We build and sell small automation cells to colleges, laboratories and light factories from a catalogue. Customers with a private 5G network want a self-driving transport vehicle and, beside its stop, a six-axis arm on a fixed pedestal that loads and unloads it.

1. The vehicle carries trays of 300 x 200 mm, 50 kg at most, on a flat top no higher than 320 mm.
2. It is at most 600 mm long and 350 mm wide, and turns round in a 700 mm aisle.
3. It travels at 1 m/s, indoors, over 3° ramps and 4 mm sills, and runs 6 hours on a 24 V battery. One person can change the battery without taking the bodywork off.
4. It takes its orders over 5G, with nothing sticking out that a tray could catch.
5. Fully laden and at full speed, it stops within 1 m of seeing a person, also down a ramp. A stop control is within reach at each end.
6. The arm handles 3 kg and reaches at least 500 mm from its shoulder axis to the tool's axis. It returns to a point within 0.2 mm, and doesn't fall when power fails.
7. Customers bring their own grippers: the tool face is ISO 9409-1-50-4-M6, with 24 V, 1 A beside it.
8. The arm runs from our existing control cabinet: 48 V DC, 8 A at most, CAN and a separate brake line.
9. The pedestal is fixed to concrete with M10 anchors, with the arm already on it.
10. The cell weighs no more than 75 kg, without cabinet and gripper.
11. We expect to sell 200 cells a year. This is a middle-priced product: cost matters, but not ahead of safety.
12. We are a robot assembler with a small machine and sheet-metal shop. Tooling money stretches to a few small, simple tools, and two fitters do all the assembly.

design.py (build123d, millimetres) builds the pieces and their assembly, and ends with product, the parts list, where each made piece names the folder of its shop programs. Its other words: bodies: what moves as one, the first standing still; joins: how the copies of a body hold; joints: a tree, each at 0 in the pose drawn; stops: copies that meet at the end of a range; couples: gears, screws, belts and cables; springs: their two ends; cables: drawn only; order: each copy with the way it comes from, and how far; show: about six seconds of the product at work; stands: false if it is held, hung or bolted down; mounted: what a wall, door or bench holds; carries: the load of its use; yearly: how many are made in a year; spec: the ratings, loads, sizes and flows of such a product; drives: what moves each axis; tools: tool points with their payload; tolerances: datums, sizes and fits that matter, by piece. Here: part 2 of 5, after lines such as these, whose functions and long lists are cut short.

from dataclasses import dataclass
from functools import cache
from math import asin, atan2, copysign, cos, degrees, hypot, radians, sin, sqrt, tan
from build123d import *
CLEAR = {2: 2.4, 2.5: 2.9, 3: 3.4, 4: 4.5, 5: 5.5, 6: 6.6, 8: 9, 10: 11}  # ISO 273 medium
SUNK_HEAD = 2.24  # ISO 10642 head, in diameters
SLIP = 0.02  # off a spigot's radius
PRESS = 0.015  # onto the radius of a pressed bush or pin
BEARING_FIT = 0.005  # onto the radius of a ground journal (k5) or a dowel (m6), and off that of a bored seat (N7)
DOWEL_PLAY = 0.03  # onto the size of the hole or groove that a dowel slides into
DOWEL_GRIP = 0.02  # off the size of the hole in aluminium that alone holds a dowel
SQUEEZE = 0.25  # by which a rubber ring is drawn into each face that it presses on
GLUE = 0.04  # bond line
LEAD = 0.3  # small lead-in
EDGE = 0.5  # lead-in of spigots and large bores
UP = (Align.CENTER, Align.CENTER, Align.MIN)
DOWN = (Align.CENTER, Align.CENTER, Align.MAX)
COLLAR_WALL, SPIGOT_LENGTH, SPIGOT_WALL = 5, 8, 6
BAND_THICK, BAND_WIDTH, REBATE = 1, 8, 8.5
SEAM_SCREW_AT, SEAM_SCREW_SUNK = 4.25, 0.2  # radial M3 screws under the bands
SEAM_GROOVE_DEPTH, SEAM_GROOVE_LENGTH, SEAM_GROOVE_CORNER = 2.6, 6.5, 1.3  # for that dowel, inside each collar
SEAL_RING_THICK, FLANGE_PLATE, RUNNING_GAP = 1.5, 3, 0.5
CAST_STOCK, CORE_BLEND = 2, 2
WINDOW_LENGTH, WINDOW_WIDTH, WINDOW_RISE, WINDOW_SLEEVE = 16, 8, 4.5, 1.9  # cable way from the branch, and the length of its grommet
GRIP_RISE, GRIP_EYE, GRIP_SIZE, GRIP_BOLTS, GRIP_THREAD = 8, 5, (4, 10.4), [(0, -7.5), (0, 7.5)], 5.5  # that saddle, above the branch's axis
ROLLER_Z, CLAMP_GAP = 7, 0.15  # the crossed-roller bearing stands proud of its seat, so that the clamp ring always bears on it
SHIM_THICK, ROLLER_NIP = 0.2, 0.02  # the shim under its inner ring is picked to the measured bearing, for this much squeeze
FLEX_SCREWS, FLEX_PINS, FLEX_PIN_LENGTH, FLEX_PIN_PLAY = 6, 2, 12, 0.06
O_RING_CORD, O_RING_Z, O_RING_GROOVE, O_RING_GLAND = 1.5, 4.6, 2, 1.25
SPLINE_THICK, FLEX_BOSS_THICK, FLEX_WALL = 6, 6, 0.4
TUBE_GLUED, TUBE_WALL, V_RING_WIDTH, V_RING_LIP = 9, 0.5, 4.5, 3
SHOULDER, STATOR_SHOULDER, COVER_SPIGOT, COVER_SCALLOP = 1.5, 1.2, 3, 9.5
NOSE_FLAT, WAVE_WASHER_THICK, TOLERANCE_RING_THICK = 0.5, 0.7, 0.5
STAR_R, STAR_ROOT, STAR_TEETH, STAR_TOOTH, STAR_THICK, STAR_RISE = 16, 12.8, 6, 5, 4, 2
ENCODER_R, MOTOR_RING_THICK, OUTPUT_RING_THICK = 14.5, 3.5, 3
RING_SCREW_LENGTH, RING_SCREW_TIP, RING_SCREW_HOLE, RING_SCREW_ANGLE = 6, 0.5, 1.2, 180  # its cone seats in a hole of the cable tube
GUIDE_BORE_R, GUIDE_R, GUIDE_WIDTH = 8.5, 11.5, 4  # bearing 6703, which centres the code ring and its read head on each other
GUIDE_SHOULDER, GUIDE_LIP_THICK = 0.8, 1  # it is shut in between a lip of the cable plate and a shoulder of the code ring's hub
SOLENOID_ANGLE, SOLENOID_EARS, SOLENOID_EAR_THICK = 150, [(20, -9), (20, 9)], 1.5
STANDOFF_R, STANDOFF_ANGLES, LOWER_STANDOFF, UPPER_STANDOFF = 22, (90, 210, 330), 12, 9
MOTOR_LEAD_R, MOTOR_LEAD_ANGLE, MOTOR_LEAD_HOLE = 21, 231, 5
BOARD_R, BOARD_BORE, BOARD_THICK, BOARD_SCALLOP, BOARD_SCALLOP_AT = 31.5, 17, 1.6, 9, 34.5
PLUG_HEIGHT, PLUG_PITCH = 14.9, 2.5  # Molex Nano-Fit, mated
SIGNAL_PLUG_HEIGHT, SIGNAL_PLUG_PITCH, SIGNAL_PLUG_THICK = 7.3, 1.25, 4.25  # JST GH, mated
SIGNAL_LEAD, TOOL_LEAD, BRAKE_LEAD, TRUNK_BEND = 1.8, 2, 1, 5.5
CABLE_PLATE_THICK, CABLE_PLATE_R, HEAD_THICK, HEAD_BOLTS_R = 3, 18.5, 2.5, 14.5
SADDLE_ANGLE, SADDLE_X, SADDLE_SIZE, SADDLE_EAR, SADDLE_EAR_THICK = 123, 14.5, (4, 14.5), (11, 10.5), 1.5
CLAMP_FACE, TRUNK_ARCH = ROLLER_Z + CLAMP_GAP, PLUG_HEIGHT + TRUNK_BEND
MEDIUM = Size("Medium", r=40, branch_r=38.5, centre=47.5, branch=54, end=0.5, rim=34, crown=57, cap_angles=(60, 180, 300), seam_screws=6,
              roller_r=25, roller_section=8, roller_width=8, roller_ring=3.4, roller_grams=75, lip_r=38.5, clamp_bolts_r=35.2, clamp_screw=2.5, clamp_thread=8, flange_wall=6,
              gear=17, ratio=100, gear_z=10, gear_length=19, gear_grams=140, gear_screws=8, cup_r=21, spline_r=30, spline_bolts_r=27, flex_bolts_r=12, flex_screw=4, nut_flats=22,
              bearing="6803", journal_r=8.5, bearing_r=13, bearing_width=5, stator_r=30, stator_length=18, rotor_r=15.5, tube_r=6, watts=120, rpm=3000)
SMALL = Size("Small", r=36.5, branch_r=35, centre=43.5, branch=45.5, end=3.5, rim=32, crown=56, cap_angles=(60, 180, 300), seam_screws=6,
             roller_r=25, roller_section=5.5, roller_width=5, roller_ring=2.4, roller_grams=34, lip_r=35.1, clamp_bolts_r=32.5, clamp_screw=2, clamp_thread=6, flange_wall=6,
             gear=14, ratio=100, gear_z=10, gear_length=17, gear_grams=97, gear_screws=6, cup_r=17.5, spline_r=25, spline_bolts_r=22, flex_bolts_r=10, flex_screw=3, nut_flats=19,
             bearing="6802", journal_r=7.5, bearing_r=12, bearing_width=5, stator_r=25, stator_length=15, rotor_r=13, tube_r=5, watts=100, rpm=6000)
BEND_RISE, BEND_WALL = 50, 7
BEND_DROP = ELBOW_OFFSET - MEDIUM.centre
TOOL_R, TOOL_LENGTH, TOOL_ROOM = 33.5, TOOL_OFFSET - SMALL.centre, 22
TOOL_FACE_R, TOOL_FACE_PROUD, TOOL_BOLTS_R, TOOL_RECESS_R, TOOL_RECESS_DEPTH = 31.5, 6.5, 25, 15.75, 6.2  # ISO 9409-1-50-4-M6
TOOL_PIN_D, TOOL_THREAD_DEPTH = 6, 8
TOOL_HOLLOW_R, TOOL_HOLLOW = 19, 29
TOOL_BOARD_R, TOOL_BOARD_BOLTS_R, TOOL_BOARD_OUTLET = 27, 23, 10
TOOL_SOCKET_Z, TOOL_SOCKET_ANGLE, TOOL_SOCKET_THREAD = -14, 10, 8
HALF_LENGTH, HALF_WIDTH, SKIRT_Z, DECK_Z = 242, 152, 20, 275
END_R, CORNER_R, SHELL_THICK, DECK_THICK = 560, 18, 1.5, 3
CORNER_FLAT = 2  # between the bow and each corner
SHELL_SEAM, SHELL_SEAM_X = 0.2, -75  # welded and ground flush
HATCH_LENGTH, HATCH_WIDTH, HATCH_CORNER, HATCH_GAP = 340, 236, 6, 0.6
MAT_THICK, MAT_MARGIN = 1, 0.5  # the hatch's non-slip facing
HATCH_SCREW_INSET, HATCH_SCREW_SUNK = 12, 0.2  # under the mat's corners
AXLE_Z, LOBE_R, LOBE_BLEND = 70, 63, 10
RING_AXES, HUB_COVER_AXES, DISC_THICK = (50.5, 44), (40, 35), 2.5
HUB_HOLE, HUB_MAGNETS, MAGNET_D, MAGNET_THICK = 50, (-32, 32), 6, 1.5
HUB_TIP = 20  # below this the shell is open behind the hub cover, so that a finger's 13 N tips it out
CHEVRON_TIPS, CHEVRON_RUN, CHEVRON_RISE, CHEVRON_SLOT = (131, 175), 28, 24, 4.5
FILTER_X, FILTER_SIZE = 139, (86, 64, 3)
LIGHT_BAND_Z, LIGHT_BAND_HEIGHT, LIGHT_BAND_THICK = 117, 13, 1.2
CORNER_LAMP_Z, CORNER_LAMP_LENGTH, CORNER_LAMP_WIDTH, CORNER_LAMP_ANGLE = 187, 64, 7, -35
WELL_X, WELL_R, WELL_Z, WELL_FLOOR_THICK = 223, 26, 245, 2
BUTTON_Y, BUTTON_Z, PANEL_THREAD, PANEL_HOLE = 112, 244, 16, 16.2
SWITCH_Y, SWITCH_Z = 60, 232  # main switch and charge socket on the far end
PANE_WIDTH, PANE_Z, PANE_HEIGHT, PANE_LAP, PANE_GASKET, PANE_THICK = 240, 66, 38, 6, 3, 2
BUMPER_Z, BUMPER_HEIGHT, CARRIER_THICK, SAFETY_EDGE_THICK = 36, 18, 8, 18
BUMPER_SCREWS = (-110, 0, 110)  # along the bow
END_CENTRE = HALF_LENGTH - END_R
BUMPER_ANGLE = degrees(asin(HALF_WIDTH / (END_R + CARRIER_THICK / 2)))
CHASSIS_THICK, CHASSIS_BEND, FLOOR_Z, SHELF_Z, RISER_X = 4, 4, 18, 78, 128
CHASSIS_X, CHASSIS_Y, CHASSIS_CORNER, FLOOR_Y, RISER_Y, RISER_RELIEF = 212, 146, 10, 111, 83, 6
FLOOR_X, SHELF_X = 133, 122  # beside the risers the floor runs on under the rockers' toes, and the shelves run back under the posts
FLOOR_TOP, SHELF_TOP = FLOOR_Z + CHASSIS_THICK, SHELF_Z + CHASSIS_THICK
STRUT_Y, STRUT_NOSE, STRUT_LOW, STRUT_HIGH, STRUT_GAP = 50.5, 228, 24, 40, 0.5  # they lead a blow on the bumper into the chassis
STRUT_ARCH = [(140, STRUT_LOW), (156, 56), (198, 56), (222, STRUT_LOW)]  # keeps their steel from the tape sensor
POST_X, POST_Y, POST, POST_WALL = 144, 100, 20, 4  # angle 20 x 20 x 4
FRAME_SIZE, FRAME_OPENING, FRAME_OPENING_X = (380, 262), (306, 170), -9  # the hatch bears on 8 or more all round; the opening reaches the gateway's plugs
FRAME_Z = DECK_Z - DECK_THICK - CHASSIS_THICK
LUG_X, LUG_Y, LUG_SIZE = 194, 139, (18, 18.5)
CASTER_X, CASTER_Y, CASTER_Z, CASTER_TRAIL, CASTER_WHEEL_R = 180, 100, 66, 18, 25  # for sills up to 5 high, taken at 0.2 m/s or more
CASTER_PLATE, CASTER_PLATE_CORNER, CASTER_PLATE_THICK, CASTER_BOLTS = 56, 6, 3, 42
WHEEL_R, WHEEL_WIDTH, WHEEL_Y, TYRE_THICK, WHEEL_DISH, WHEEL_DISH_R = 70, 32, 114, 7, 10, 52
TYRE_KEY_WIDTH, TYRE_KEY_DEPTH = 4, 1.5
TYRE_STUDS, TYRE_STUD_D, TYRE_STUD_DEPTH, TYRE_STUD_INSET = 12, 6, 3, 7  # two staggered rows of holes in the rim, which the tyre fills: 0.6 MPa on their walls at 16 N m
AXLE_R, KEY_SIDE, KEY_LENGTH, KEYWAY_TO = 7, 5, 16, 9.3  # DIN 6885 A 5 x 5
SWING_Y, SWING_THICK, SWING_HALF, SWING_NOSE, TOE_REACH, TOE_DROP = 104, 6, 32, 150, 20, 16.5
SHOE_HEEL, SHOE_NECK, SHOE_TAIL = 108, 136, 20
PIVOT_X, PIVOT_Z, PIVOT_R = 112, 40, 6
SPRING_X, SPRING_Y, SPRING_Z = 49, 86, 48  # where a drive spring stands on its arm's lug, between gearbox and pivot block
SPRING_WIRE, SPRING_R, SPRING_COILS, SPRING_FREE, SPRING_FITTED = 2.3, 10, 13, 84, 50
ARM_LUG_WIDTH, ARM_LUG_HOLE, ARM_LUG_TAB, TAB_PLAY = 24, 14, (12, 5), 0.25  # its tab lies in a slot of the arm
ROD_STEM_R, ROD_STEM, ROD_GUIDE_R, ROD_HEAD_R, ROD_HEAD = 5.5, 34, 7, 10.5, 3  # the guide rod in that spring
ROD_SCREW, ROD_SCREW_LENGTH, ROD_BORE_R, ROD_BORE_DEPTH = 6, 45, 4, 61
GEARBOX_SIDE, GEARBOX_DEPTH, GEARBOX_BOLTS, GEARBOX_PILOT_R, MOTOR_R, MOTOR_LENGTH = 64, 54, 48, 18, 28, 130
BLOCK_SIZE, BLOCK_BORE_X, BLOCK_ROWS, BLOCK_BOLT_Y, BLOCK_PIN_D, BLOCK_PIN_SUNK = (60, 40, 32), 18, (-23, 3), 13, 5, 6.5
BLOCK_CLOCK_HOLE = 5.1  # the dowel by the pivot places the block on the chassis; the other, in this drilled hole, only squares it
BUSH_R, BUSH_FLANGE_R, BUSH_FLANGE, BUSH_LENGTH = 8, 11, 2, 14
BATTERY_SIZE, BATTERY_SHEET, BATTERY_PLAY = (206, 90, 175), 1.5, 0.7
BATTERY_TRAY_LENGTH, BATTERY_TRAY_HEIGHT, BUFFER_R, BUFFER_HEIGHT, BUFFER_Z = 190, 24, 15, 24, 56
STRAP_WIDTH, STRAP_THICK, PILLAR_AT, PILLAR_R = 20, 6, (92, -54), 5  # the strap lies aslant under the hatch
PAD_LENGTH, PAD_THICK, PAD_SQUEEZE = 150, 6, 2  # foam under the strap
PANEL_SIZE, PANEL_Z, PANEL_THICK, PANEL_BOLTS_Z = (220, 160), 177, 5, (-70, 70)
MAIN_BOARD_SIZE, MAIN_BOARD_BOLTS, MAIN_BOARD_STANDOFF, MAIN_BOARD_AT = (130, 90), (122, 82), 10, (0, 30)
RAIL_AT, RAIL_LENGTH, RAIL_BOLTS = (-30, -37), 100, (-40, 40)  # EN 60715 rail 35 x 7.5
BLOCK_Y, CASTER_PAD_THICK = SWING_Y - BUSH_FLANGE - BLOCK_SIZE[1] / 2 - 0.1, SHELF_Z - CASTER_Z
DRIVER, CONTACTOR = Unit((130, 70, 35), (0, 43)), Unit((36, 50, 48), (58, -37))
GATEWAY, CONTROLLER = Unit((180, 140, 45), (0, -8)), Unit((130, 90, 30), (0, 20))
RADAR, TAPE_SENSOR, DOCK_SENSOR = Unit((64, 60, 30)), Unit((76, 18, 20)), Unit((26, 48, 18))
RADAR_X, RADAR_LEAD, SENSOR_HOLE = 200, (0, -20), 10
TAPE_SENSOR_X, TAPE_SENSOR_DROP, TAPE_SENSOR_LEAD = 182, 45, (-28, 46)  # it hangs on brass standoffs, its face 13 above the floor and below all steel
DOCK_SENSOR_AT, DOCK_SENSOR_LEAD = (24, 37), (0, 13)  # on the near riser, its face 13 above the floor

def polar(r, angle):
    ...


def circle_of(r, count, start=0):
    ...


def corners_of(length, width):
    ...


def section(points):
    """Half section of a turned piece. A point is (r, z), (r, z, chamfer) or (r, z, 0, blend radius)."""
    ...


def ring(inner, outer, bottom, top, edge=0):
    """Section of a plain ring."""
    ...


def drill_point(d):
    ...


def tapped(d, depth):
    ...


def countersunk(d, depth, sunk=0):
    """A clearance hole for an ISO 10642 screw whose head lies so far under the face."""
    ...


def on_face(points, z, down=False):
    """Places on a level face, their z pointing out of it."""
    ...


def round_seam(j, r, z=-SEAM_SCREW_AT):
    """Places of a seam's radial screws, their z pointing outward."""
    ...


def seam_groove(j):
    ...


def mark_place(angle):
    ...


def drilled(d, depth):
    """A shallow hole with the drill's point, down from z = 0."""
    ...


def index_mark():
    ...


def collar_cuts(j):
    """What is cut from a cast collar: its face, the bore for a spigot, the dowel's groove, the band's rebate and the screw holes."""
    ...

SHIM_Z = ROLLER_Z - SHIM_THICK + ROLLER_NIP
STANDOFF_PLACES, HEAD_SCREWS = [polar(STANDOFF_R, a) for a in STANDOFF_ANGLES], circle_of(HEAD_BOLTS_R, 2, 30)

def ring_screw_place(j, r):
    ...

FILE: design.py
BEND_FAR_FACE = Pos(BEND_RISE, 0, -BEND_DROP) * Rot(0, 90, 0)


@cache
def bend_body(wall=0, beyond=CAST_STOCK):
    """The forearm's quarter bend from the elbow's size to the wrist's, or its core; both ends run straight through the collars."""
    pivot, steps = Vector(BEND_RISE - REBATE, 0, -REBATE), 8
    with BuildPart() as body:
        for k in range(steps + 1):
            turn, ease = radians(90 * k / steps), sin(radians(90 * k / steps)) ** 2
            centre = pivot + Vector(-(BEND_RISE - REBATE) * cos(turn), 0, -(BEND_DROP - REBATE) * sin(turn))
            with BuildSketch(Plane(centre, x_dir=(cos(turn), 0, sin(turn)), z_dir=(sin(turn), 0, -cos(turn)))):
                Circle(MEDIUM.branch_r + (SMALL.branch_r - MEDIUM.branch_r) * ease - wall)
        loft()
        for face in body.faces().filter_by(GeomType.PLANE):
            extrude(face, amount=REBATE + beyond)
    return body.part


@cache
def make_forearm_bend():
    with BuildPart() as bend:
        add(bend_body())
        add(bend_body(BEND_WALL, 2 * CAST_STOCK), mode=Mode.SUBTRACT)
        add(collar_cuts(MEDIUM), mode=Mode.SUBTRACT)
        with Locations(BEND_FAR_FACE):
            add(collar_cuts(SMALL), mode=Mode.SUBTRACT)
        with Locations(mark_place(0)):
            add(index_mark(), mode=Mode.SUBTRACT)
    return bend.part


def tool_section():
    j, step = SMALL, TOOL_FACE_PROUD - TOOL_LENGTH
    return [(0, TOOL_RECESS_DEPTH - TOOL_LENGTH), (TOOL_RECESS_R, TOOL_RECESS_DEPTH - TOOL_LENGTH), (TOOL_RECESS_R, -TOOL_LENGTH, 1), (TOOL_FACE_R, -TOOL_LENGTH, 1),
            (TOOL_FACE_R, step), (TOOL_R, step, 1), (TOOL_R, 0, LEAD), (j.spigot_r, 0, EDGE), (j.spigot_r, -REBATE), (j.spigot_r - 2, -REBATE),
            (j.spigot_r - 2, -TOOL_ROOM), (TOOL_HOLLOW_R, -TOOL_ROOM), (TOOL_HOLLOW_R, -TOOL_HOLLOW), (0, -TOOL_HOLLOW)]


TOOL_BOLTS, TOOL_BOARD_BOLTS = circle_of(TOOL_BOLTS_R, 4, 45), circle_of(TOOL_BOARD_BOLTS_R, 2, 90)
TOOL_BOARD_PLACE = Pos(0, 0, -TOOL_ROOM) * Rot(0, 0, TOOL_SOCKET_ANGLE)
TOOL_SOCKET_PLACE = Rot(0, 0, TOOL_SOCKET_ANGLE) * Pos(TOOL_R, 0, TOOL_SOCKET_Z) * Rot(0, 90, 0)


@cache
def make_tool_flange():
    with BuildPart() as tool:
        revolve(section(tool_section()), Axis.Z)
        with Locations(on_face(TOOL_BOLTS, -TOOL_LENGTH, down=True)):
            add(tapped(6, TOOL_THREAD_DEPTH), mode=Mode.SUBTRACT)
        with Locations((TOOL_BOLTS_R, 0, -TOOL_LENGTH)):
            Cylinder(TOOL_PIN_D / 2, TOOL_RECESS_DEPTH, align=UP, mode=Mode.SUBTRACT)
        with Locations(round_seam(SMALL, TOOL_R)):
            add(countersunk(3, COLLAR_WALL, SEAM_SCREW_SUNK), mode=Mode.SUBTRACT)
        with Locations(TOOL_SOCKET_PLACE):
            Cylinder(TOOL_SOCKET_THREAD / 2, 8, align=DOWN, mode=Mode.SUBTRACT)
        extrude(seam_groove(SMALL), amount=SEAM_GROOVE_LENGTH, dir=(0, 0, -1), mode=Mode.SUBTRACT)
        with Locations([TOOL_BOARD_PLACE * Pos(bolt) for bolt in TOOL_BOARD_BOLTS]):
            add(tapped(3, 6), mode=Mode.SUBTRACT)
    return tool.part


@cache
def make_tool_board():
    with BuildPart() as board:
        Cylinder(TOOL_BOARD_R, BOARD_THICK, align=UP)
        with Locations(TOOL_BOARD_BOLTS):
            Hole(1.6)
    return board.part


# ================================================================ the vehicle's body
BOW_ANGLE = degrees(asin((HALF_WIDTH - CORNER_R) / hypot(END_R - CORNER_R, CORNER_FLAT)) - atan2(CORNER_FLAT, END_R - CORNER_R))
CORNER_X = END_CENTRE + polar(END_R - CORNER_R, BOW_ANGLE)[0] - polar(CORNER_FLAT, BOW_ANGLE)[1]
CORNER_Y = HALF_WIDTH - CORNER_R
BOW_AXIS = Axis((END_CENTRE, 0, 0), (0, 0, 1))
BOTH_ENDS = [Location(), Rot(0, 0, 180)]
SHELL_TOP = DECK_Z - DECK_THICK


def body_outline(inset=0):
    """The plan of the body: straight sides, bowed ends, round corners."""
    bow = Vector(END_CENTRE, 0) + Vector(polar(END_R - inset, BOW_ANGLE))
    corner = Vector(CORNER_X, CORNER_Y) + Vector(polar(CORNER_R - inset, BOW_ANGLE))
    side = Vector(CORNER_X, HALF_WIDTH - inset)
    with BuildSketch() as outline:
        with BuildLine():
            Line(bow, corner)
            RadiusArc(corner, side, inset - CORNER_R)
            mirror(about=Plane.XZ)
            ThreePointArc(bow, (HALF_LENGTH - inset, 0), (bow.X, -bow.Y))
            mirror(about=Plane.YZ)
            Line(side, (-side.X, side.Y))
            Line((side.X, -side.Y), (-side.X, -side.Y))
        make_face()
    return outline.sketch


def on_bow(along, z, inset=0):
    """A place on the near end, so far along its bow from the middle; its z points outward."""
    return Pos(END_CENTRE, 0, z) * Rot(0, 0, degrees(along / END_R)) * Pos(END_R - inset, 0, 0) * Rot(0, 90, 0)


def bow_section(length, bottom, top, inset, depth, edge=0):
    """The first section of a strip that follows the bow."""
    outer = END_R - inset
    points = [(outer - depth, bottom), (outer, bottom, edge), (outer, top, edge), (outer - depth, top)]
    return Pos(END_CENTRE, 0) * Rot(0, 0, -degrees(length / END_R) / 2) * section([p if edge else p[:2] for p in points])


@cache
def bow_strip(length, z, height, inset, depth, edge=0):
    with BuildPart() as strip:
        revolve(bow_section(length, z - height / 2, z + height / 2, inset, depth, edge), BOW_AXIS, degrees(length / END_R))
    return strip.part


def well_outline(r):
    with BuildSketch() as well:
        with Locations((WELL_X + WELL_R, 0)):
            SlotCenterToCenter(2 * WELL_R, 2 * r)
    return well.sketch


def hub_relief():
    with BuildSketch() as relief:
        Ellipse(*[axis + 0.6 for axis in HUB_COVER_AXES])
        split(bisect_by=Plane.XZ.offset(HUB_TIP), keep=Keep.TOP)
    return relief.sketch


def side_openings():
    """The four vent chevrons, the hole for the wheel's screw, and the room into which the hub cover tips."""
    slant, length = degrees(atan2(CHEVRON_RISE, CHEVRON_RUN)), hypot(CHEVRON_RISE, CHEVRON_RUN)
    with BuildSketch() as openings:
        for tip in CHEVRON_TIPS:
            for up in (-1, 1):
                with Locations((tip - CHEVRON_RUN / 2, AXLE_Z + up * CHEVRON_RISE / 2)):
                    SlotCenterToCenter(length, CHEVRON_SLOT, rotation=-up * slant)
        mirror(about=Plane.YZ)
        with Locations((0, AXLE_Z)):
            Circle(HUB_HOLE / 2)
            add(hub_relief())
    return openings.sketch


def skirt_edge():
    """What lies under the lower edge, round the lobe that covers the wheel."""
    with BuildSketch() as under:
        Rectangle(4 * HALF_LENGTH, 2 * SKIRT_Z)
        with Locations((0, AXLE_Z)):
            Circle(LOBE_R, mode=Mode.SUBTRACT)
        fillet([v for v in under.vertices() if abs(v.X) < LOBE_R], LOBE_BLEND)
    return under.sketch


BUTTON_PLACES = [on_bow(side * BUTTON_Y, BUTTON_Z) for side in (-1, 1)]
SWITCH_PLACE, CHARGE_PLACE = [Rot(0, 0, 180) * on_bow(side * SWITCH_Y, SWITCH_Z) for side in (-1, 1)]
BUMPER_BOLTS = [end * on_bow(along, BUMPER_Z) for end in BOTH_ENDS for along in BUMPER_SCREWS]
EDGE_LEAD_ALONG, EDGE_LEAD_HOLE, LAMP_LEAD_HOLE = 68, 5, 4
CORNER_LAMP_PLACE = Pos(CORNER_X, -CORNER_Y, CORNER_LAMP_Z) * Rot(0, 0, CORNER_LAMP_ANGLE)
LIGHT_BAND_LEAD = (75, -HALF_WIDTH, LIGHT_BAND_Z + LIGHT_BAND_HEIGHT / 2)
LEAD_PLACES = [*[end * on_bow(EDGE_LEAD_ALONG, BUMPER_Z) for end in BOTH_ENDS], CORNER_LAMP_PLACE * Pos(CORNER_R, 0) * Rot(0, 90, 0), Pos(LIGHT_BAND_LEAD) * Rot(90, 0, 0)]


@cache
def make_shell():
    with BuildPart() as shell:
        extrude(body_outline() - body_outline(SHELL_THICK), amount=SHELL_TOP, dir=(0, 0, 1))
        extrude(Plane.XZ * (skirt_edge() + side_openings()), amount=HALF_WIDTH + 1, both=True, mode=Mode.SUBTRACT)
        with Locations(BOTH_ENDS):
            add(bow_strip(PANE_WIDTH, PANE_Z, PANE_HEIGHT, -1, 5), mode=Mode.SUBTRACT)
            add(bow_strip(2 * WELL_R, DECK_Z, 2 * (DECK_Z - WELL_Z), -1, 5), mode=Mode.SUBTRACT)
        for places, d in (([*BUTTON_PLACES, SWITCH_PLACE, CHARGE_PLACE], PANEL_HOLE), (BUMPER_BOLTS, CLEAR[5]), (LEAD_PLACES[:2], EDGE_LEAD_HOLE), (LEAD_PLACES[2:], LAMP_LEAD_HOLE)):
            with Locations(places):
                Cylinder(d / 2, 4 * SHELL_THICK, mode=Mode.SUBTRACT)
        with Locations((SHELL_SEAM_X, HALF_WIDTH, 0)):
            Box(SHELL_SEAM, 4 * SHELL_THICK, DECK_Z, align=UP, mode=Mode.SUBTRACT)
    return shell.part


@cache
def make_deck_rim():
    with BuildPart() as rim:
        with BuildSketch():
            add(body_outline())
            RectangleRounded(HATCH_LENGTH + 2 * HATCH_GAP, HATCH_WIDTH + 2 * HATCH_GAP, HATCH_CORNER + HATCH_GAP, mode=Mode.SUBTRACT)
            with Locations(BOTH_ENDS):
                add(well_outline(WELL_R), mode=Mode.SUBTRACT)
        extrude(amount=DECK_THICK)
    return rim.part


HATCH_BOLTS = corners_of(HATCH_LENGTH - 2 * HATCH_SCREW_INSET, HATCH_WIDTH - 2 * HATCH_SCREW_INSET)


@cache
def make_hatch():
    """Screwed to the top frame, in the rim's opening."""
    with BuildPart() as hatch:
        with BuildSketch():
            RectangleRounded(HATCH_LENGTH, HATCH_WIDTH, HATCH_CORNER)
        extrude(amount=DECK_THICK)
        with Locations(on_face(HATCH_BOLTS, DECK_THICK)):
            add(countersunk(3, DECK_THICK, HATCH_SCREW_SUNK), mode=Mode.SUBTRACT)
    return hatch.part


@cache
def make_deck_mat():
    """Its corners are stuck down with a tape that peels and sticks again: they fold back off the screws, and the hatch is lifted by them."""
    with BuildPart() as mat:
        with BuildSketch():
            RectangleRounded(HATCH_LENGTH - 2 * MAT_MARGIN, HATCH_WIDTH - 2 * MAT_MARGIN, HATCH_CORNER - MAT_MARGIN)
        extrude(amount=MAT_THICK)
    return mat.part


WELL_MOUTH = END_CENTRE + sqrt((END_R - SHELL_THICK) ** 2 - (WELL_R + SHELL_THICK) ** 2)


@cache
def make_well_wall():
    with BuildPart() as wall:
        extrude(Pos(0, 0, WELL_Z) * (well_outline(WELL_R + SHELL_THICK) - well_outline(WELL_R)), amount=SHELL_TOP - WELL_Z, dir=(0, 0, 1))
        split(bisect_by=Plane.YZ.offset(WELL_MOUTH), keep=Keep.BOTTOM)
    return wall.part


@cache
def make_well_floor():
    with BuildPart() as floor:
        with BuildSketch(Plane.XY.offset(WELL_Z - WELL_FLOOR_THICK)):
            add(well_outline(WELL_R + 5))
            add(body_outline(SHELL_THICK), mode=Mode.INTERSECT)
            with Locations((WELL_X, 0)):
                Circle(PANEL_HOLE / 2, mode=Mode.SUBTRACT)
        extrude(amount=WELL_FLOOR_THICK)
    return floor.part


LUG_BOLTS = corners_of(2 * LUG_X, 2 * LUG_Y)


@cache
def make_shell_lug():
    with BuildPart() as lug:
        with BuildSketch() as outline:
            with Locations((0, HALF_WIDTH - SHELL_THICK - LUG_Y)):
                Rectangle(*LUG_SIZE, align=(Align.CENTER, Align.MAX))
            fillet(outline.vertices().group_by(Axis.Y)[0], 4)
        extrude(amount=CHASSIS_THICK)
        Hole(2)
    return lug.part


@cache
def make_pane_gasket():
    with BuildPart() as gasket:
        add(bow_strip(PANE_WIDTH + 2 * PANE_LAP, PANE_Z, PANE_HEIGHT + 2 * PANE_LAP, SHELL_THICK, PANE_GASKET))
        add(bow_strip(PANE_WIDTH, PANE_Z, PANE_HEIGHT, 0, 10), mode=Mode.SUBTRACT)
    return gasket.part


@cache
def make_end_pane():
    with BuildPart() as pane:
        add(bow_strip(PANE_WIDTH + 2 * PANE_LAP, PANE_Z, PANE_HEIGHT + 2 * PANE_LAP, SHELL_THICK + PANE_GASKET, PANE_THICK))
    return pane.part


@cache
def make_vent_filter():
    with BuildPart() as pad:
        with BuildSketch():
            RectangleRounded(*FILTER_SIZE[:2], 4)
        extrude(amount=FILTER_SIZE[2])
    return pad.part


@cache
def make_side_ring():
    with BuildPart() as bezel:
        with BuildSketch():
            Ellipse(*RING_AXES)
            Ellipse(*[axis + 0.3 for axis in HUB_COVER_AXES], mode=Mode.SUBTRACT)
        extrude(amount=DISC_THICK)
    return bezel.part

@cache
def make_hub_cover():
    with BuildPart() as cover:
        with BuildSketch():
            Ellipse(*HUB_COVER_AXES)
        extrude(amount=DISC_THICK)
        with Locations([(x, 0) for x in HUB_MAGNETS]):
            Cylinder(MAGNET_D / 2 + 0.05, MAGNET_THICK, align=UP, mode=Mode.SUBTRACT)
    return cover.part


BUMPER_LENGTH = 2 * radians(BUMPER_ANGLE) * END_R


@cache
def make_bumper_carrier():
    with BuildPart() as carrier:
        add(bow_strip(BUMPER_LENGTH, BUMPER_Z, BUMPER_HEIGHT, -CARRIER_THICK, CARRIER_THICK))
        for along, d in (*[(along, 5) for along in BUMPER_SCREWS], (EDGE_LEAD_ALONG, EDGE_LEAD_HOLE)):
            with Locations(on_bow(along, BUMPER_Z)):
                Cylinder(d / 2, 3 * CARRIER_THICK, mode=Mode.SUBTRACT)
    return carrier.part


# ================================================================ the vehicle's chassis and running gear
def folded_strip(points, thick, radius):
    """The section of a sheet that is bent square at each inner point of its middle line."""
    with BuildSketch() as strip:
        with BuildLine() as middle:
            FilletPolyline(*points, radius=radius + thick / 2)
        trace(line_width=thick)
    return strip.sketch


def on_riser(y, z):
    """A place on the near riser's outer face, its z pointing outward."""
    return Location(Plane((RISER_X + CHASSIS_THICK, y, z), x_dir=(0, 1, 0), z_dir=(1, 0, 0)))


CASTER_PLACES = corners_of(2 * CASTER_X, 2 * CASTER_Y)
CASTER_HOLES = corners_of(CASTER_BOLTS, CASTER_BOLTS)
BLOCK_PLACES = [Pos(PIVOT_X - BLOCK_BORE_X, side * BLOCK_Y, FLOOR_TOP) for side in (1, -1)]
BLOCK_BOLTS, BLOCK_PINS = [(x, side * BLOCK_BOLT_Y) for x in BLOCK_ROWS for side in (-1, 1)], [(x, 0) for x in BLOCK_ROWS]
BLOCK_HOLES, BLOCK_CLOCK_HOLES, BLOCK_PIN_HOLES = [[block * Pos(at) for block in BLOCK_PLACES for at in points] for points in (BLOCK_BOLTS, BLOCK_PINS[:1], BLOCK_PINS[1:])]
PILLAR_HOLES = [(side * PILLAR_AT[0], side * PILLAR_AT[1]) for side in (1, -1)]
ROD_HOLES = [(SPRING_X, side * SPRING_Y) for side in (1, -1)]
RADAR_PLACES, TAPE_SENSOR_SEATS = [[end * Location(Plane((x, 0, SHELF_Z), x_dir=(0, 1, 0), z_dir=(0, 0, -1))) for end in BOTH_ENDS] for x in (RADAR_X, TAPE_SENSOR_X)]
TAPE_SENSOR_PLACES, DOCK_SENSOR_PLACE = [seat * Pos(0, 0, TAPE_SENSOR_DROP) for seat in TAPE_SENSOR_SEATS], on_riser(*DOCK_SENSOR_AT)
SENSOR_LEADS = [*[place * Pos(RADAR_LEAD) for place in RADAR_PLACES], *[end * on_riser(*TAPE_SENSOR_LEAD) for end in BOTH_ENDS], DOCK_SENSOR_PLACE * Pos(DOCK_SENSOR_LEAD)]
CHASSIS_TAPS = [place * Pos(ear) for unit, where in ((RADAR, RADAR_PLACES), (TAPE_SENSOR, TAPE_SENSOR_SEATS), (DOCK_SENSOR, [DOCK_SENSOR_PLACE])) for place in where for ear in unit.ears]


@cache
def chassis_blank():
    """The chassis as cut and bent, before its holes are tapped and reamed."""
    half = CHASSIS_THICK / 2
    rise = [(RISER_X + half, FLOOR_Z + half), (RISER_X + half, SHELF_Z + half), (CHASSIS_X, SHELF_Z + half)]
    with BuildPart() as chassis:
        extrude(Plane.XZ * folded_strip([*[(-x, z) for x, z in reversed(rise)], *rise], CHASSIS_THICK, CHASSIS_BEND), amount=RISER_Y, both=True)
        gap = 2 * (RISER_Y + RISER_RELIEF)  # the rockers pass beside the risers
        with BuildSketch(Plane.XY.offset(FLOOR_Z)):
            RectangleRounded(2 * FLOOR_X, 2 * FLOOR_Y, 2)
            with Locations(BOTH_ENDS), Locations((RISER_X - RISER_RELIEF, 0)):
                Rectangle(FLOOR_X, gap, align=(Align.MIN, Align.CENTER), mode=Mode.SUBTRACT)
        extrude(amount=CHASSIS_THICK)
        with BuildSketch(Plane.XY.offset(SHELF_Z)):
            with Locations(BOTH_ENDS), Locations(((CHASSIS_X + SHELF_X) / 2, 0)):
                RectangleRounded(CHASSIS_X - SHELF_X, 2 * CHASSIS_Y, CHASSIS_CORNER)
            Rectangle(2 * (RISER_X + CHASSIS_THICK + RISER_RELIEF), gap, mode=Mode.SUBTRACT)
        extrude(amount=CHASSIS_THICK)
        for holes, d in ((BLOCK_HOLES, CLEAR[6]), (on_face(ROD_HOLES, FLOOR_TOP), CLEAR[ROD_SCREW]), (SENSOR_LEADS, SENSOR_HOLE),
                         (on_face(LUG_BOLTS, SHELF_TOP) + on_face(PILLAR_HOLES, FLOOR_TOP), CLEAR[5])):
            with Locations(holes):
                Cylinder(d / 2, CHASSIS_THICK, align=DOWN, mode=Mode.SUBTRACT)
    return chassis.part


@cache
def make_chassis():
    with BuildPart() as chassis:
        add(chassis_blank())
        for holes, d in ((CHASSIS_TAPS, 4), (BLOCK_PIN_HOLES, BLOCK_PIN_D + DOWEL_PLAY), (BLOCK_CLOCK_HOLES, BLOCK_CLOCK_HOLE)):
            with Locations(holes):
                Cylinder(d / 2, CHASSIS_THICK, align=DOWN, mode=Mode.SUBTRACT)
    return chassis.part


@cache
def make_bumper_strut():
    riser, tip = RISER_X + CHASSIS_THICK, round(END_CENTRE + sqrt((END_R - SHELL_THICK) ** 2 - (STRUT_Y + CHASSIS_THICK) ** 2) - STRUT_GAP, 1)
    with BuildPart() as strut:
        with BuildSketch():
            Polygon((riser, STRUT_LOW), *STRUT_ARCH, (tip, STRUT_LOW), (tip, STRUT_HIGH), (STRUT_NOSE, STRUT_HIGH), (CHASSIS_X, SHELF_Z),
                    (riser + RISER_RELIEF, SHELF_Z), (riser, SHELF_Z - RISER_RELIEF), align=None)
        extrude(amount=CHASSIS_THICK)
    return strut.part


@cache
def make_caster_pad():
    with BuildPart() as pad:
        with BuildSketch():
            RectangleRounded(CASTER_PLATE + 4, CASTER_PLATE + 4, CASTER_PLATE_CORNER)
        extrude(amount=CASTER_PAD_THICK)
        with Locations(CASTER_HOLES):
            Hole(3)
    return pad.part


POST_TAPS = [Pos(0, POST / 2, PANEL_Z + z) * Rot(0, -90, 0) for z in PANEL_BOLTS_Z]


@cache
def make_post():
    with BuildPart() as post:
        with BuildSketch(Plane.XY.offset(SHELF_TOP)):
            Polygon((0, 0), (POST, 0), (POST, POST_WALL), (POST_WALL, POST_WALL), (POST_WALL, POST), (0, POST), align=None)
        extrude(amount=FRAME_Z - SHELF_TOP)
        with Locations(POST_TAPS):
            Cylinder(2, POST_WALL, align=DOWN, mode=Mode.SUBTRACT)
    return post.part


@cache
def make_top_frame():
    with BuildPart() as frame:
        with BuildSketch():
            RectangleRounded(*FRAME_SIZE, 10)
            with Locations((FRAME_OPENING_X, 0)):
                RectangleRounded(*FRAME_OPENING, 10, mode=Mode.SUBTRACT)
        extrude(amount=CHASSIS_THICK)
        with Locations(HATCH_BOLTS):
            Hole(1.5)
    return frame.part


@cache
def make_battery_tray():
    y, z = BATTERY_SIZE[1] / 2 + BATTERY_SHEET / 2 + BATTERY_PLAY, BATTERY_SHEET / 2
    with BuildPart() as tray:
        extrude(Plane.YZ * folded_strip([(-y, BATTERY_TRAY_HEIGHT), (-y, z), (y, z), (y, BATTERY_TRAY_HEIGHT)], BATTERY_SHEET, BATTERY_SHEET), amount=BATTERY_TRAY_LENGTH / 2, both=True)
    return tray.part


BATTERY_Z = FLOOR_TOP + BATTERY_SHEET
BATTERY_TOP = BATTERY_Z + BATTERY_SIZE[2]
STRAP_Z = BATTERY_TOP + PAD_THICK - PAD_SQUEEZE
STRAP_PLACE = Pos(0, 0, STRAP_Z) * Rot(0, 0, degrees(atan2(PILLAR_AT[1], PILLAR_AT[0])))


@cache
def make_battery_strap():
    with BuildPart() as strap:
        with BuildSketch():
            SlotCenterToCenter(2 * hypot(*PILLAR_AT), STRAP_WIDTH)
            with Locations(circle_of(hypot(*PILLAR_AT), 2)):
                Circle(CLEAR[5] / 2, mode=Mode.SUBTRACT)
        extrude(amount=STRAP_THICK)
    return strap.part


@cache
def make_battery_pad():
    with BuildPart() as pad:
        with BuildSketch():
            RectangleRounded(PAD_LENGTH, STRAP_WIDTH, 3)
        extrude(amount=PAD_THICK)
    return pad.part


PILLAR_ENDS = on_face([(0, 0)], FLOOR_TOP, down=True) + on_face([(0, 0)], STRAP_Z)


@cache
def make_battery_pillar():
    with BuildPart() as pillar:
        revolve(section(ring(0, PILLAR_R, FLOOR_TOP, STRAP_Z)), Axis.Z)
        with Locations(PILLAR_ENDS):
            add(tapped(5, 12), mode=Mode.SUBTRACT)
    return pillar.part


PANEL_BOLTS = [(x, y) for x in (-POST_Y, POST_Y) for y in PANEL_BOLTS_Z]
RAIL_HOLES = [(RAIL_AT[0] + x, RAIL_AT[1]) for x in RAIL_BOLTS]
MAIN_BOARD_HOLES = [(MAIN_BOARD_AT[0] + x, MAIN_BOARD_AT[1] + y) for x, y in corners_of(*MAIN_BOARD_BOLTS)]
DRIVE_PANEL_TAPS = [*DRIVER.bolts, *CONTACTOR.bolts, *RAIL_HOLES]
RADIO_PANEL_TAPS = [*GATEWAY.bolts, *CONTROLLER.bolts]
STANDOFF_SHANK = 4.2  # self-clinching standoff M3


@cache
def panel_blank():
    with BuildPart() as panel:
        with BuildSketch():
            RectangleRounded(*PANEL_SIZE, 5)
            with Locations(PANEL_BOLTS):
                Circle(CLEAR[4] / 2, mode=Mode.SUBTRACT)
        extrude(amount=PANEL_THICK)
    return panel.part


@cache
def make_drive_panel():
    with BuildPart() as panel:
        add(panel_blank())
        with Locations(DRIVE_PANEL_TAPS):
            Hole(2)
        with Locations(MAIN_BOARD_HOLES):
            Hole(STANDOFF_SHANK / 2)
    return panel.part


@cache
def make_radio_panel():
    with BuildPart() as panel:
        add(panel_blank())
        with Locations(RADIO_PANEL_TAPS):
            Hole(2)
    return panel.part


@cache
def make_main_board():
    with BuildPart() as board:
        with BuildSketch():
            RectangleRounded(*MAIN_BOARD_SIZE, 3)
        extrude(amount=BOARD_THICK)
        with Locations(corners_of(*MAIN_BOARD_BOLTS)):
            Hole(1.6)
    return board.part


GEARBOX_HOLES = [(x, AXLE_Z + z) for x, z in corners_of(GEARBOX_BOLTS, GEARBOX_BOLTS)]


@cache
def make_swing_arm():
    low, high, sole = AXLE_Z - SWING_HALF, AXLE_Z + SWING_HALF, PIVOT_Z - TOE_DROP
    with BuildPart() as arm:
        with BuildSketch() as plate:
            Polygon((-SWING_HALF, low), (SWING_HALF, low), (PIVOT_X - TOE_DROP, sole), (PIVOT_X + TOE_REACH, sole), (PIVOT_X + TOE_REACH, PIVOT_Z), (SWING_NOSE, CASTER_Z - 10),
                    (SWING_NOSE, CASTER_Z), (SHOE_HEEL, CASTER_Z), (SHOE_HEEL, CASTER_Z + SWING_THICK), (SWING_HALF, high), (-SWING_HALF, high), align=None)
            fillet([v for v in plate.vertices() if v.X < SHOE_HEEL - 1], 6)
            with Locations((0, AXLE_Z)):
                Circle(GEARBOX_PILOT_R + 0.15, mode=Mode.SUBTRACT)
            with Locations(GEARBOX_HOLES):
                Circle(CLEAR[5] / 2, mode=Mode.SUBTRACT)
            with Locations((SPRING_X, SPRING_Z - SWING_THICK / 2)):
                Rectangle(ARM_LUG_TAB[0] + TAB_PLAY, SWING_THICK + TAB_PLAY, mode=Mode.SUBTRACT)
        extrude(amount=SWING_THICK)
        with Locations((PIVOT_X, PIVOT_Z)):
            Hole(PIVOT_R)
    return arm.part


SHOE_TIP, SHOE_HOLES = CASTER_X + CASTER_PLATE / 2, [(CASTER_X + x, CASTER_Y + y) for x, y in CASTER_HOLES]


@cache
def make_caster_shoe():
    middle, half = SWING_Y + SWING_THICK / 2, CASTER_PLATE / 2
    inner, outer = [[(SHOE_HEEL, middle + side * SHOE_TAIL / 2), (SHOE_NECK, middle + side * SHOE_TAIL / 2), (CASTER_X - half, CASTER_Y + side * half), (SHOE_TIP, CASTER_Y + side * half)]
                    for side in (-1, 1)]
    with BuildPart() as shoe:
        with BuildSketch() as outline:
            Polygon(*inner, *outer[::-1], align=None)
            fillet(outline.vertices(), 4)
        extrude(amount=SWING_THICK)
        with Locations(SHOE_HOLES):
            Hole(3)
    return shoe.part


@cache
def make_arm_lug():
    """The drive spring's seat, about the hole that clears the guide rod; the arm lies toward +y."""
    reach = SWING_Y - SPRING_Y
    with BuildPart() as lug:
        with BuildSketch() as outline:
            Circle(ARM_LUG_WIDTH / 2)
            Rectangle(ARM_LUG_WIDTH, reach, align=(Align.CENTER, Align.MIN))
            with Locations((0, reach)):
                Rectangle(*ARM_LUG_TAB, align=(Align.CENTER, Align.MIN))
            chamfer(outline.vertices().group_by(Axis.Y)[-1], 1)
            Circle(ARM_LUG_HOLE / 2, mode=Mode.SUBTRACT)
        extrude(amount=SWING_THICK)
    return lug.part


@cache
def make_drive_spring():
    with BuildPart() as spring:
        revolve(section(ring(SPRING_R - SPRING_WIRE, SPRING_R, 0, SPRING_FITTED)), Axis.Z)
    return spring.part


ROD_SEAT = SPRING_Z + SPRING_FITTED - FLOOR_TOP
ROD_TOP = ROD_SEAT + ROD_HEAD
ROD_BORE_END = ROD_TOP - ROD_BORE_DEPTH
ROD_THREAD = ROD_BORE_END - drill_point(2 * ROD_BORE_R - ROD_SCREW)


def guide_rod_section():
    return [(ROD_SCREW / 2, 0, EDGE), (ROD_STEM_R, 0, EDGE), (ROD_STEM_R, ROD_STEM), (ROD_GUIDE_R, ROD_STEM + ROD_GUIDE_R - ROD_STEM_R), (ROD_GUIDE_R, ROD_SEAT),
            (ROD_HEAD_R, ROD_SEAT, LEAD), (ROD_HEAD_R, ROD_TOP, EDGE), (ROD_BORE_R, ROD_TOP, EDGE), (ROD_BORE_R, ROD_BORE_END), (ROD_SCREW / 2, ROD_THREAD)]


@cache
def make_guide_rod():
    """Its head is the drive spring's upper seat. The long screw catches it while the spring is still free, and draws it down onto the chassis."""
    with BuildPart() as rod:
        revolve(section(guide_rod_section()), Axis.Z)
    return rod.part


def swing_until(reach, rise, height):
    """By how much a rocker turns until its point, so far along and across from the pivot, lies at that height."""
    return round(degrees(asin(height / hypot(reach, rise)) - atan2(rise, reach)), 1)


# The shoe meets the shelf only when its caster stands 18 high, and the toe the chassis's floor when the drive wheel stands 11 high.
SWING_RANGE = [-swing_until(SHOE_TIP - PIVOT_X, CASTER_Z + SWING_THICK - PIVOT_Z, SHELF_Z - PIVOT_Z), swing_until(TOE_REACH, TOE_DROP, PIVOT_Z - FLOOR_TOP)]


def across(x, y, z):
    """A place on an axis that runs across the vehicle, its z pointing outward."""
    return Pos(x, y, z) * Rot(-90, 0, 0)


CLIP_Z = -BLOCK_SIZE[1] - 2 * BUSH_FLANGE - 0.5


def pivot_pin_section():
    journal, groove, end = PIVOT_R - 0.035, CLIP_Z - 1.15, CLIP_Z - 4  # groove for DIN 6799 9
    return [(0, end), (journal, end, EDGE), (journal, groove), (4.5, groove), (4.5, CLIP_Z), (journal, CLIP_Z), (journal, SWING_THICK),
            (9, SWING_THICK), (9, SWING_THICK + 3, EDGE), (0, SWING_THICK + 3)]


@cache
def make_pivot_pin():
    with BuildPart() as pin:
        revolve(section(pivot_pin_section()), Axis.Z)
    return pin.part


@cache
def make_pivot_block():
    with BuildPart() as block:
        Box(*BLOCK_SIZE, align=UP)
        with Locations(across(BLOCK_BORE_X, 0, PIVOT_Z - FLOOR_TOP)):
            half = BLOCK_SIZE[1] / 2
            with BuildPart(mode=Mode.PRIVATE) as bore:
                revolve(section([(0, -half), (BUSH_R + EDGE, -half), (BUSH_R, EDGE - half), (BUSH_R, half - EDGE), (BUSH_R + EDGE, half), (0, half)]), Axis.Z)
            add(bore.part, mode=Mode.SUBTRACT)
        with Locations(on_face(BLOCK_BOLTS, 0, down=True)):
            add(tapped(6, 15), mode=Mode.SUBTRACT)
        with Locations(BLOCK_PINS):
            Cylinder((BLOCK_PIN_D - DOWEL_GRIP) / 2, BLOCK_PIN_SUNK + 1, align=UP, mode=Mode.SUBTRACT)
    return block.part


HUB_R, HUB_LENGTH = WHEEL_R - TYRE_THICK, WHEEL_WIDTH - WHEEL_DISH
TYRE_KEY_FROM, TYRE_KEY_TO = (WHEEL_WIDTH - TYRE_KEY_WIDTH) / 2, (WHEEL_WIDTH + TYRE_KEY_WIDTH) / 2
HUB_RIM = [(HUB_R, 0), (HUB_R, TYRE_KEY_FROM), (HUB_R - TYRE_KEY_DEPTH, TYRE_KEY_FROM), (HUB_R - TYRE_KEY_DEPTH, TYRE_KEY_TO), (HUB_R, TYRE_KEY_TO), (HUB_R, WHEEL_WIDTH)]
TYRE_STUD_PLACES = [Rot(0, 0, 360 * (k + shift) / TYRE_STUDS) * Pos(HUB_R, 0, z) * Rot(0, 90, 0)
                    for shift, z in ((0.25, TYRE_STUD_INSET), (0.75, WHEEL_WIDTH - TYRE_STUD_INSET)) for k in range(TYRE_STUDS)]


def tyre_stud():
    return drilled(TYRE_STUD_D, TYRE_STUD_DEPTH)


def wheel_hub_section():
    return [(AXLE_R, 0, EDGE), *HUB_RIM, (WHEEL_DISH_R, WHEEL_WIDTH, 1), (WHEEL_DISH_R, HUB_LENGTH, 0, 3), (AXLE_R, HUB_LENGTH, EDGE)]


@cache
def make_wheel_hub():
    with BuildPart() as hub:
        revolve(section(wheel_hub_section()), Axis.Z)
        Box(KEYWAY_TO, KEY_SIDE, WHEEL_WIDTH, align=(Align.MIN, Align.CENTER, Align.MIN), mode=Mode.SUBTRACT)
        with Locations(TYRE_STUD_PLACES):
            add(tyre_stud(), mode=Mode.SUBTRACT)
    return hub.part


@cache
def make_tyre():
    with BuildPart() as tyre:
        middle = WHEEL_WIDTH / 2  # crowned for draft
        revolve(section([(WHEEL_R - LEAD, 0, 0, 3), (WHEEL_R, middle), (WHEEL_R - LEAD, WHEEL_WIDTH, 0, 3), *HUB_RIM[::-1]]), Axis.Z)
        with Locations(TYRE_STUD_PLACES):
            add(tyre_stud())
    return tyre.part


@cache
def make_axle_washer():
    with BuildPart() as washer:
        revolve(section(ring(CLEAR[5] / 2, 13, 0, 3)), Axis.Z)
    return washer.part


# ================================================================ bought parts
@cache
def make_turned(*points):
    """A bought part that is round about z."""
    with BuildPart() as part:
        revolve(section(points), Axis.Z)
    return part.part


def make_ring(inner, outer, bottom, top, edge=0):
    return make_turned(*ring(inner, outer, bottom, top, edge))


@cache
def make_screw(standard, d, length):
    """ISO 4762 cap, ISO 7380 button, ISO 10642 countersunk or ISO 4027 cone-point set screw."""
    r, shank = d / 2, [(0, -length), (d / 2, -length, (d - RING_SCREW_TIP) / 2 if standard == "ISO4027" else 0.12 * d)]
    head, top, key = {"ISO4762": ([(r, 0), (0.75 * d + 0.5, 0), (0.75 * d + 0.5, d, 0.1 * d)], d, {2: 1.5, 3: 2.5, 4: 3, 5: 4, 6: 5}.get(d)),
                      "ISO7380": ([(r, 0), (0.95 * d - 0.45 * (d > 5), 0), (0.9 * d - 0.45 * (d > 5), 0.22 * d), (0.42 * d, 0.55 * d)], 0.55 * d, {2: 1.3, 3: 2, 4: 2.5, 5: 3, 6: 4}.get(d)),
                      "ISO4027": ([(r, 0)], 0, 0.45 * d),
                      "ISO10642": ([(r, r - SUNK_HEAD * r), (SUNK_HEAD * r, 0)], 0, {2: 1.3, 2.5: 1.5, 3: 2, 8: 5}.get(d))}[standard]
    with BuildPart() as screw:
        revolve(section([*shank, *head, (0, top)]), Axis.Z)
        with BuildSketch(Plane.XY.offset(top)):
            RegularPolygon(key / 2, 6, major_radius=False)
        extrude(amount=-0.55 * key, mode=Mode.SUBTRACT)
    return screw.part


@cache
def make_rod_screw():
    """ISO 4017 M6, threaded up to the head."""
    with BuildPart() as screw:
        with BuildSketch():
            RegularPolygon(5, 6, major_radius=False)
        extrude(amount=4)
        Cylinder(ROD_SCREW / 2, ROD_SCREW_LENGTH, align=DOWN)
        chamfer(screw.edges().sort_by(Axis.Z)[0], 0.1 * ROD_SCREW)
    return screw.part


STANDOFF_STUD = 6


@cache
def make_standoff(d, length):
    """Hexagon standoff, male below and female above."""
    with BuildPart() as standoff:
        with BuildSketch():
            RegularPolygon({3: 5.5, 4: 7}[d] / 2, 6, major_radius=False)
        extrude(amount=length)
        Cylinder(d / 2, STANDOFF_STUD, align=DOWN)
        with Locations((0, 0, length)):
            Cylinder(d / 2, 6.5, align=DOWN, mode=Mode.SUBTRACT)
    return standoff.part


def make_ball_bearing(inside, outside, bottom, top, outer):
    play, back, width = 0.05 * outer, outside if outer else inside, top - bottom
    land, crest = inside + 0.32 * (outside - inside) + 0.24 * outer, inside + 0.6 * (outside - inside) + play
    low, high = bottom + 0.35 * width - play, top - 0.35 * width + play
    return make_turned((back, bottom, 0.2), (land, bottom, 0.2), (land, low), (crest, low), (crest, high), (land, high), (land, top, 0.2), (back, top, 0.2))


def make_shaft_bearing(j, outer):
    return make_ball_bearing(j.journal_r, j.bearing_r, 0, j.bearing_width, outer)


def make_output_bearing(j, outer):
    return make_ring(*((j.roller_r + j.roller_ring + 0.1, j.seat_r) if outer else (j.roller_r, j.roller_r + j.roller_ring)), ROLLER_Z, j.roller_top, 0.2)


def make_shim(j):
    return make_ring(j.roller_r + 0.05, j.roller_r + j.roller_ring - 0.2, SHIM_Z, SHIM_Z + SHIM_THICK)


def make_guide_bearing(outer):
    return make_ball_bearing(GUIDE_BORE_R, GUIDE_R, -GUIDE_WIDTH, 0, outer)


def make_stator(j):
    return make_ring(j.rotor_r + RUNNING_GAP, j.stator_r - GLUE, j.stator, j.stator + j.stator_length, LEAD)


def make_rotor(j):
    return make_ring(j.journal_r + SHOULDER + GLUE, j.rotor_r, j.stator + 1, j.stator + j.stator_length - 1, LEAD)


@cache
def make_circular_spline(j):
    with BuildPart() as spline:
        revolve(section(ring(j.cup_r + 0.1, j.spline_r - SLIP, j.web - SPLINE_THICK, j.web, LEAD)), Axis.Z)
        with Locations(j.spline_bolts):
            Cylinder(CLEAR[3] / 2, j.web, align=UP, mode=Mode.SUBTRACT)
    return spline.part


@cache
def make_flexspline(j):
    boss, top, floor = j.flex_boss_r, j.gear_z + FLEX_BOSS_THICK, j.gear_z + 1
    with BuildPart() as cup:
        revolve(section([(j.hub_r, j.gear_z), (boss, j.gear_z), (boss, floor), (j.cup_r, floor), (j.cup_r, j.cam_top), (j.cup_r - FLEX_WALL, j.cam_top),
                         (j.cup_r - FLEX_WALL, floor + FLEX_WALL), (boss, floor + FLEX_WALL), (boss, top), (j.hub_r, top)]), Axis.Z)
        with Locations(j.flex_bolts):
            Cylinder(j.flex_screw / 2, top, align=UP, mode=Mode.SUBTRACT)
        with Locations(j.flex_pins):
            Cylinder((j.flex_screw + FLEX_PIN_PLAY) / 2, top - 1.5, align=UP, mode=Mode.SUBTRACT)
    return cup.part


@cache
def make_wave_generator(j):
    with BuildPart() as cam:
        revolve(section(ring(j.nose_r, j.cup_r - FLEX_WALL - 0.1, j.cam, j.cam_top, 0.2)), Axis.Z)
        with Locations((j.flat_at + SLIP, 0, j.cam_top)):
            Box(2, j.nose_r, SPLINE_THICK, align=(Align.MIN, Align.CENTER, Align.MAX))
    return cam.part


def make_cam_spacer(j):
    return make_ring(j.journal_r + SLIP, j.journal_r + SHOULDER, j.cam_top, j.front_bearing, 0.1)


def make_dowel(d, length):
    r = d / 2 + BEARING_FIT
    return make_turned((0, 0), (r, 0, 0.1 * d), (r, length, 0.1 * d), (0, length))


def make_v_ring(j):
    """Stretched onto the cable tube; its lip runs on the wave generator's nut, and shuts the grease off from the hollow shaft."""
    face, bore, body, lip = j.nut, j.tube_r - SQUEEZE, j.tube_r + 1.8, j.tube_r + V_RING_LIP
    heel, hinge_z = face - V_RING_WIDTH, face - 1.9
    return make_turned((bore, heel), (body, heel), (body, hinge_z), (j.tube_r + 1, hinge_z), (lip, face - 0.3), (lip, face + SQUEEZE), (bore, hinge_z + 0.3))


def make_wave_washer(j):
    seat = j.rear_bearing + j.bearing_width
    return make_ring(j.bearing_r - 2, j.bearing_r - 0.2, seat, seat + WAVE_WASHER_THICK)


def make_tolerance_ring(j):
    return make_ring(j.nose_r + BEARING_FIT - PRESS, j.nose_r + TOLERANCE_RING_THICK + PRESS, j.star, j.star + STAR_THICK)


@cache
def make_o_ring(j):
    with BuildPart() as seal:
        Torus(j.gland_r + O_RING_CORD / 2, O_RING_CORD / 2)
    return seal.part


def make_cable_bush(j):
    """Slit, so that it goes round the threaded leads; the slit is left out"""
    bore, seat = j.tube_r - 2 * TUBE_WALL, j.tube_r - TUBE_WALL + SQUEEZE
    return make_turned((bore, -2.5), (seat, -2.5, LEAD), (seat, 0), (seat + 1.2, 0), (seat + 1.2, 1), (bore, 1, 0, 0.8))


def make_grommet(hole, length):
    """A rubber sleeve, from its collar toward -z."""
    bore, seat = hole / 2 - 0.85, hole / 2 + SQUEEZE
    return make_turned((bore, -length), (seat, -length, LEAD), (seat, 0), (seat + 1, 0), (seat + 1, 1, LEAD), (bore, 1))


def make_lead_grommet(j):
    return make_grommet(MOTOR_LEAD_HOLE, j.cover_top - j.rear_bearing)


def make_motor_encoder_ring(j):
    return make_ring(j.nose_r, ENCODER_R, j.star + STAR_THICK, j.star + STAR_THICK + MOTOR_RING_THICK)


@cache
def make_output_encoder_ring(j):
    """The code ring on its hub, which runs in the guide bearing."""
    bore, hub, face = j.tube_r + SLIP, GUIDE_BORE_R - BEARING_FIT, j.code_ring + OUTPUT_RING_THICK
    shoulder_r, shoulder = GUIDE_BORE_R + GUIDE_SHOULDER, j.guide_top - GUIDE_WIDTH - RUNNING_GAP
    with BuildPart() as code_ring:
        revolve(section([(bore, j.code_ring, LEAD), (ENCODER_R, j.code_ring), (ENCODER_R, face), (shoulder_r, face), (shoulder_r, shoulder), (hub, shoulder),
                         (hub, j.tube_top, LEAD), (bore, j.tube_top)]), Axis.Z)
        with Locations(ring_screw_place(j, ENCODER_R)):
            Cylinder(1, ENCODER_R, align=DOWN, mode=Mode.SUBTRACT)
    return code_ring.part


@cache
def make_encoder_head():
    with BuildPart() as head:
        revolve(section(ring(GUIDE_R + BEARING_FIT, CABLE_PLATE_R - 1, -HEAD_THICK, 0, LEAD)), Axis.Z)
        with Locations(HEAD_SCREWS):
            Cylinder(1, HEAD_THICK, align=DOWN, mode=Mode.SUBTRACT)
    return head.part


@cache
def make_plug(poles):
    """A Nano-Fit header and its latched plug as one; the pins stand in a row along y"""
    with BuildPart() as plug:
        with Locations((1.4, 0, 0)):
            Box(6.3, (poles - 1) * PLUG_PITCH + 3.4, 9.5, align=UP)
        Box(3.4, poles * PLUG_PITCH + 0.4, PLUG_HEIGHT, align=UP)
        with Locations((3, 0, 0)):
            Box(3, 2.4, PLUG_HEIGHT - 1, align=UP)
    return plug.part

@cache
def make_signal_plug(poles):
    """A GH header and its latched plug as one"""
    with BuildPart() as plug:
        Box(SIGNAL_PLUG_THICK, (poles - 1) * SIGNAL_PLUG_PITCH + 4.5, SIGNAL_PLUG_HEIGHT, align=UP)
    return plug.part


@cache
def make_cable_saddle():
    """Its eye, drawn shut by a tie, grips the leads between their plugs and the twisting length."""
    eye = TRUNK_ARCH - UPPER_STANDOFF - CABLE_PLATE_THICK
    with BuildPart() as saddle:
        with Locations((SADDLE_X, 0, 0)):
            Box(*SADDLE_SIZE, eye + 2.2, align=UP)
        with BuildSketch():
            SlotCenterPoint((SADDLE_EAR[0] + 1.5, SADDLE_EAR[1] - 2.5), SADDLE_EAR, 4.4)
            with Locations(SADDLE_EAR):
                Circle(CLEAR[2] / 2, mode=Mode.SUBTRACT)
        extrude(amount=SADDLE_EAR_THICK)
        with BuildSketch(Plane.YZ):
            with Locations((0.3, eye)):
                SlotOverall(SADDLE_SIZE[1] - 3, SIGNAL_LEAD + 0.1)
        extrude(amount=CABLE_PLATE_R, mode=Mode.SUBTRACT)
    return saddle.part


@cache
def make_branch_saddle():
    """Its eye, drawn shut by a tie, grips the other end of the twisting length, so that the leads lie still in the window and at their plugs."""
    with BuildPart() as saddle:
        Box(*GRIP_SIZE, GRIP_EYE + 2, align=UP)
        with BuildSketch():
            SlotCenterPoint((0, 0), GRIP_BOLTS[1], 4.4)
            with Locations(GRIP_BOLTS):
                Circle(CLEAR[2] / 2, mode=Mode.SUBTRACT)
        extrude(amount=SADDLE_EAR_THICK)
        with BuildSketch(Plane.YZ):
            with Locations((0, GRIP_EYE)):
                SlotCenterToCenter(2 * PLUG_PITCH, SIGNAL_LEAD + 0.1)
        extrude(amount=GRIP_SIZE[0], both=True, mode=Mode.SUBTRACT)
    return saddle.part


@cache
def make_window_grommet():
    """From its collar toward -z. It is slit, so that it goes round the threaded leads; the slit is left out"""
    with BuildPart() as grommet:
        for grown, z, length, mode in ((SQUEEZE, 0, -WINDOW_SLEEVE, Mode.ADD), (1, 0, 1, Mode.ADD), (-1.5, 1, -1 - WINDOW_SLEEVE, Mode.SUBTRACT)):
            with BuildSketch(Plane.XY.offset(z)):
                SlotOverall(WINDOW_LENGTH + 2 * grown, WINDOW_WIDTH + 2 * grown, rotation=90)
            extrude(amount=length, mode=mode)
    return grommet.part


@cache
def make_brake_solenoid():
    """With power on; without, its pin springs 2.5 into the star's teeth."""
    with BuildPart() as solenoid:
        with Locations((STAR_R + 8, 0, 0)):
            Box(12, 11, 8.5, align=UP)
        with BuildSketch():
            with Locations((SOLENOID_EARS[0][0], 0)):
                SlotCenterToCenter(2 * SOLENOID_EARS[1][1], 4.6, rotation=90)
            with Locations(SOLENOID_EARS):
                Circle(CLEAR[2] / 2, mode=Mode.SUBTRACT)
        extrude(amount=SOLENOID_EAR_THICK)
        with Locations(Pos(STAR_R + RUNNING_GAP, 0, STAR_RISE + STAR_THICK / 2) * Rot(0, 90, 0)):
            Cylinder(1.5, 3, align=UP)
    return solenoid.part


SLIP_RING_LENGTH, SLIP_RING_FLANGE = 16, 2


def make_slip_ring(rotor):
    """A capsule that hangs from the cable plate into the last joint's tube."""
    inside, low = SMALL.tube_r - TUBE_WALL, -SLIP_RING_LENGTH
    if rotor:
        return make_turned((0, low - 5), (inside + SQUEEZE, low - 5, EDGE), (inside + SQUEEZE, low), (1.5, low), (1.5, -2), (0, -2))
    return make_turned((1.55, low + 0.5), (inside - 0.5, low + 0.5), (inside - 0.5, 0.5), (GUIDE_R - 1.5, 0.5), (GUIDE_R - 1.5, 0), (GUIDE_R + 1, 0),
                       (GUIDE_R + 1, SLIP_RING_FLANGE), (0, SLIP_RING_FLANGE), (0, -1.5), (1.55, -1.5))


def make_socket(thread, flange, proud, behind):
    """A round panel socket or switch with its thread toward -z."""
    return make_turned((0, -behind), (thread / 2, -behind), (thread / 2, 0), (flange / 2, 0), (flange / 2, proud, LEAD), (0.3 * thread, proud), (0.3 * thread, proud - 1), (0, proud - 1))
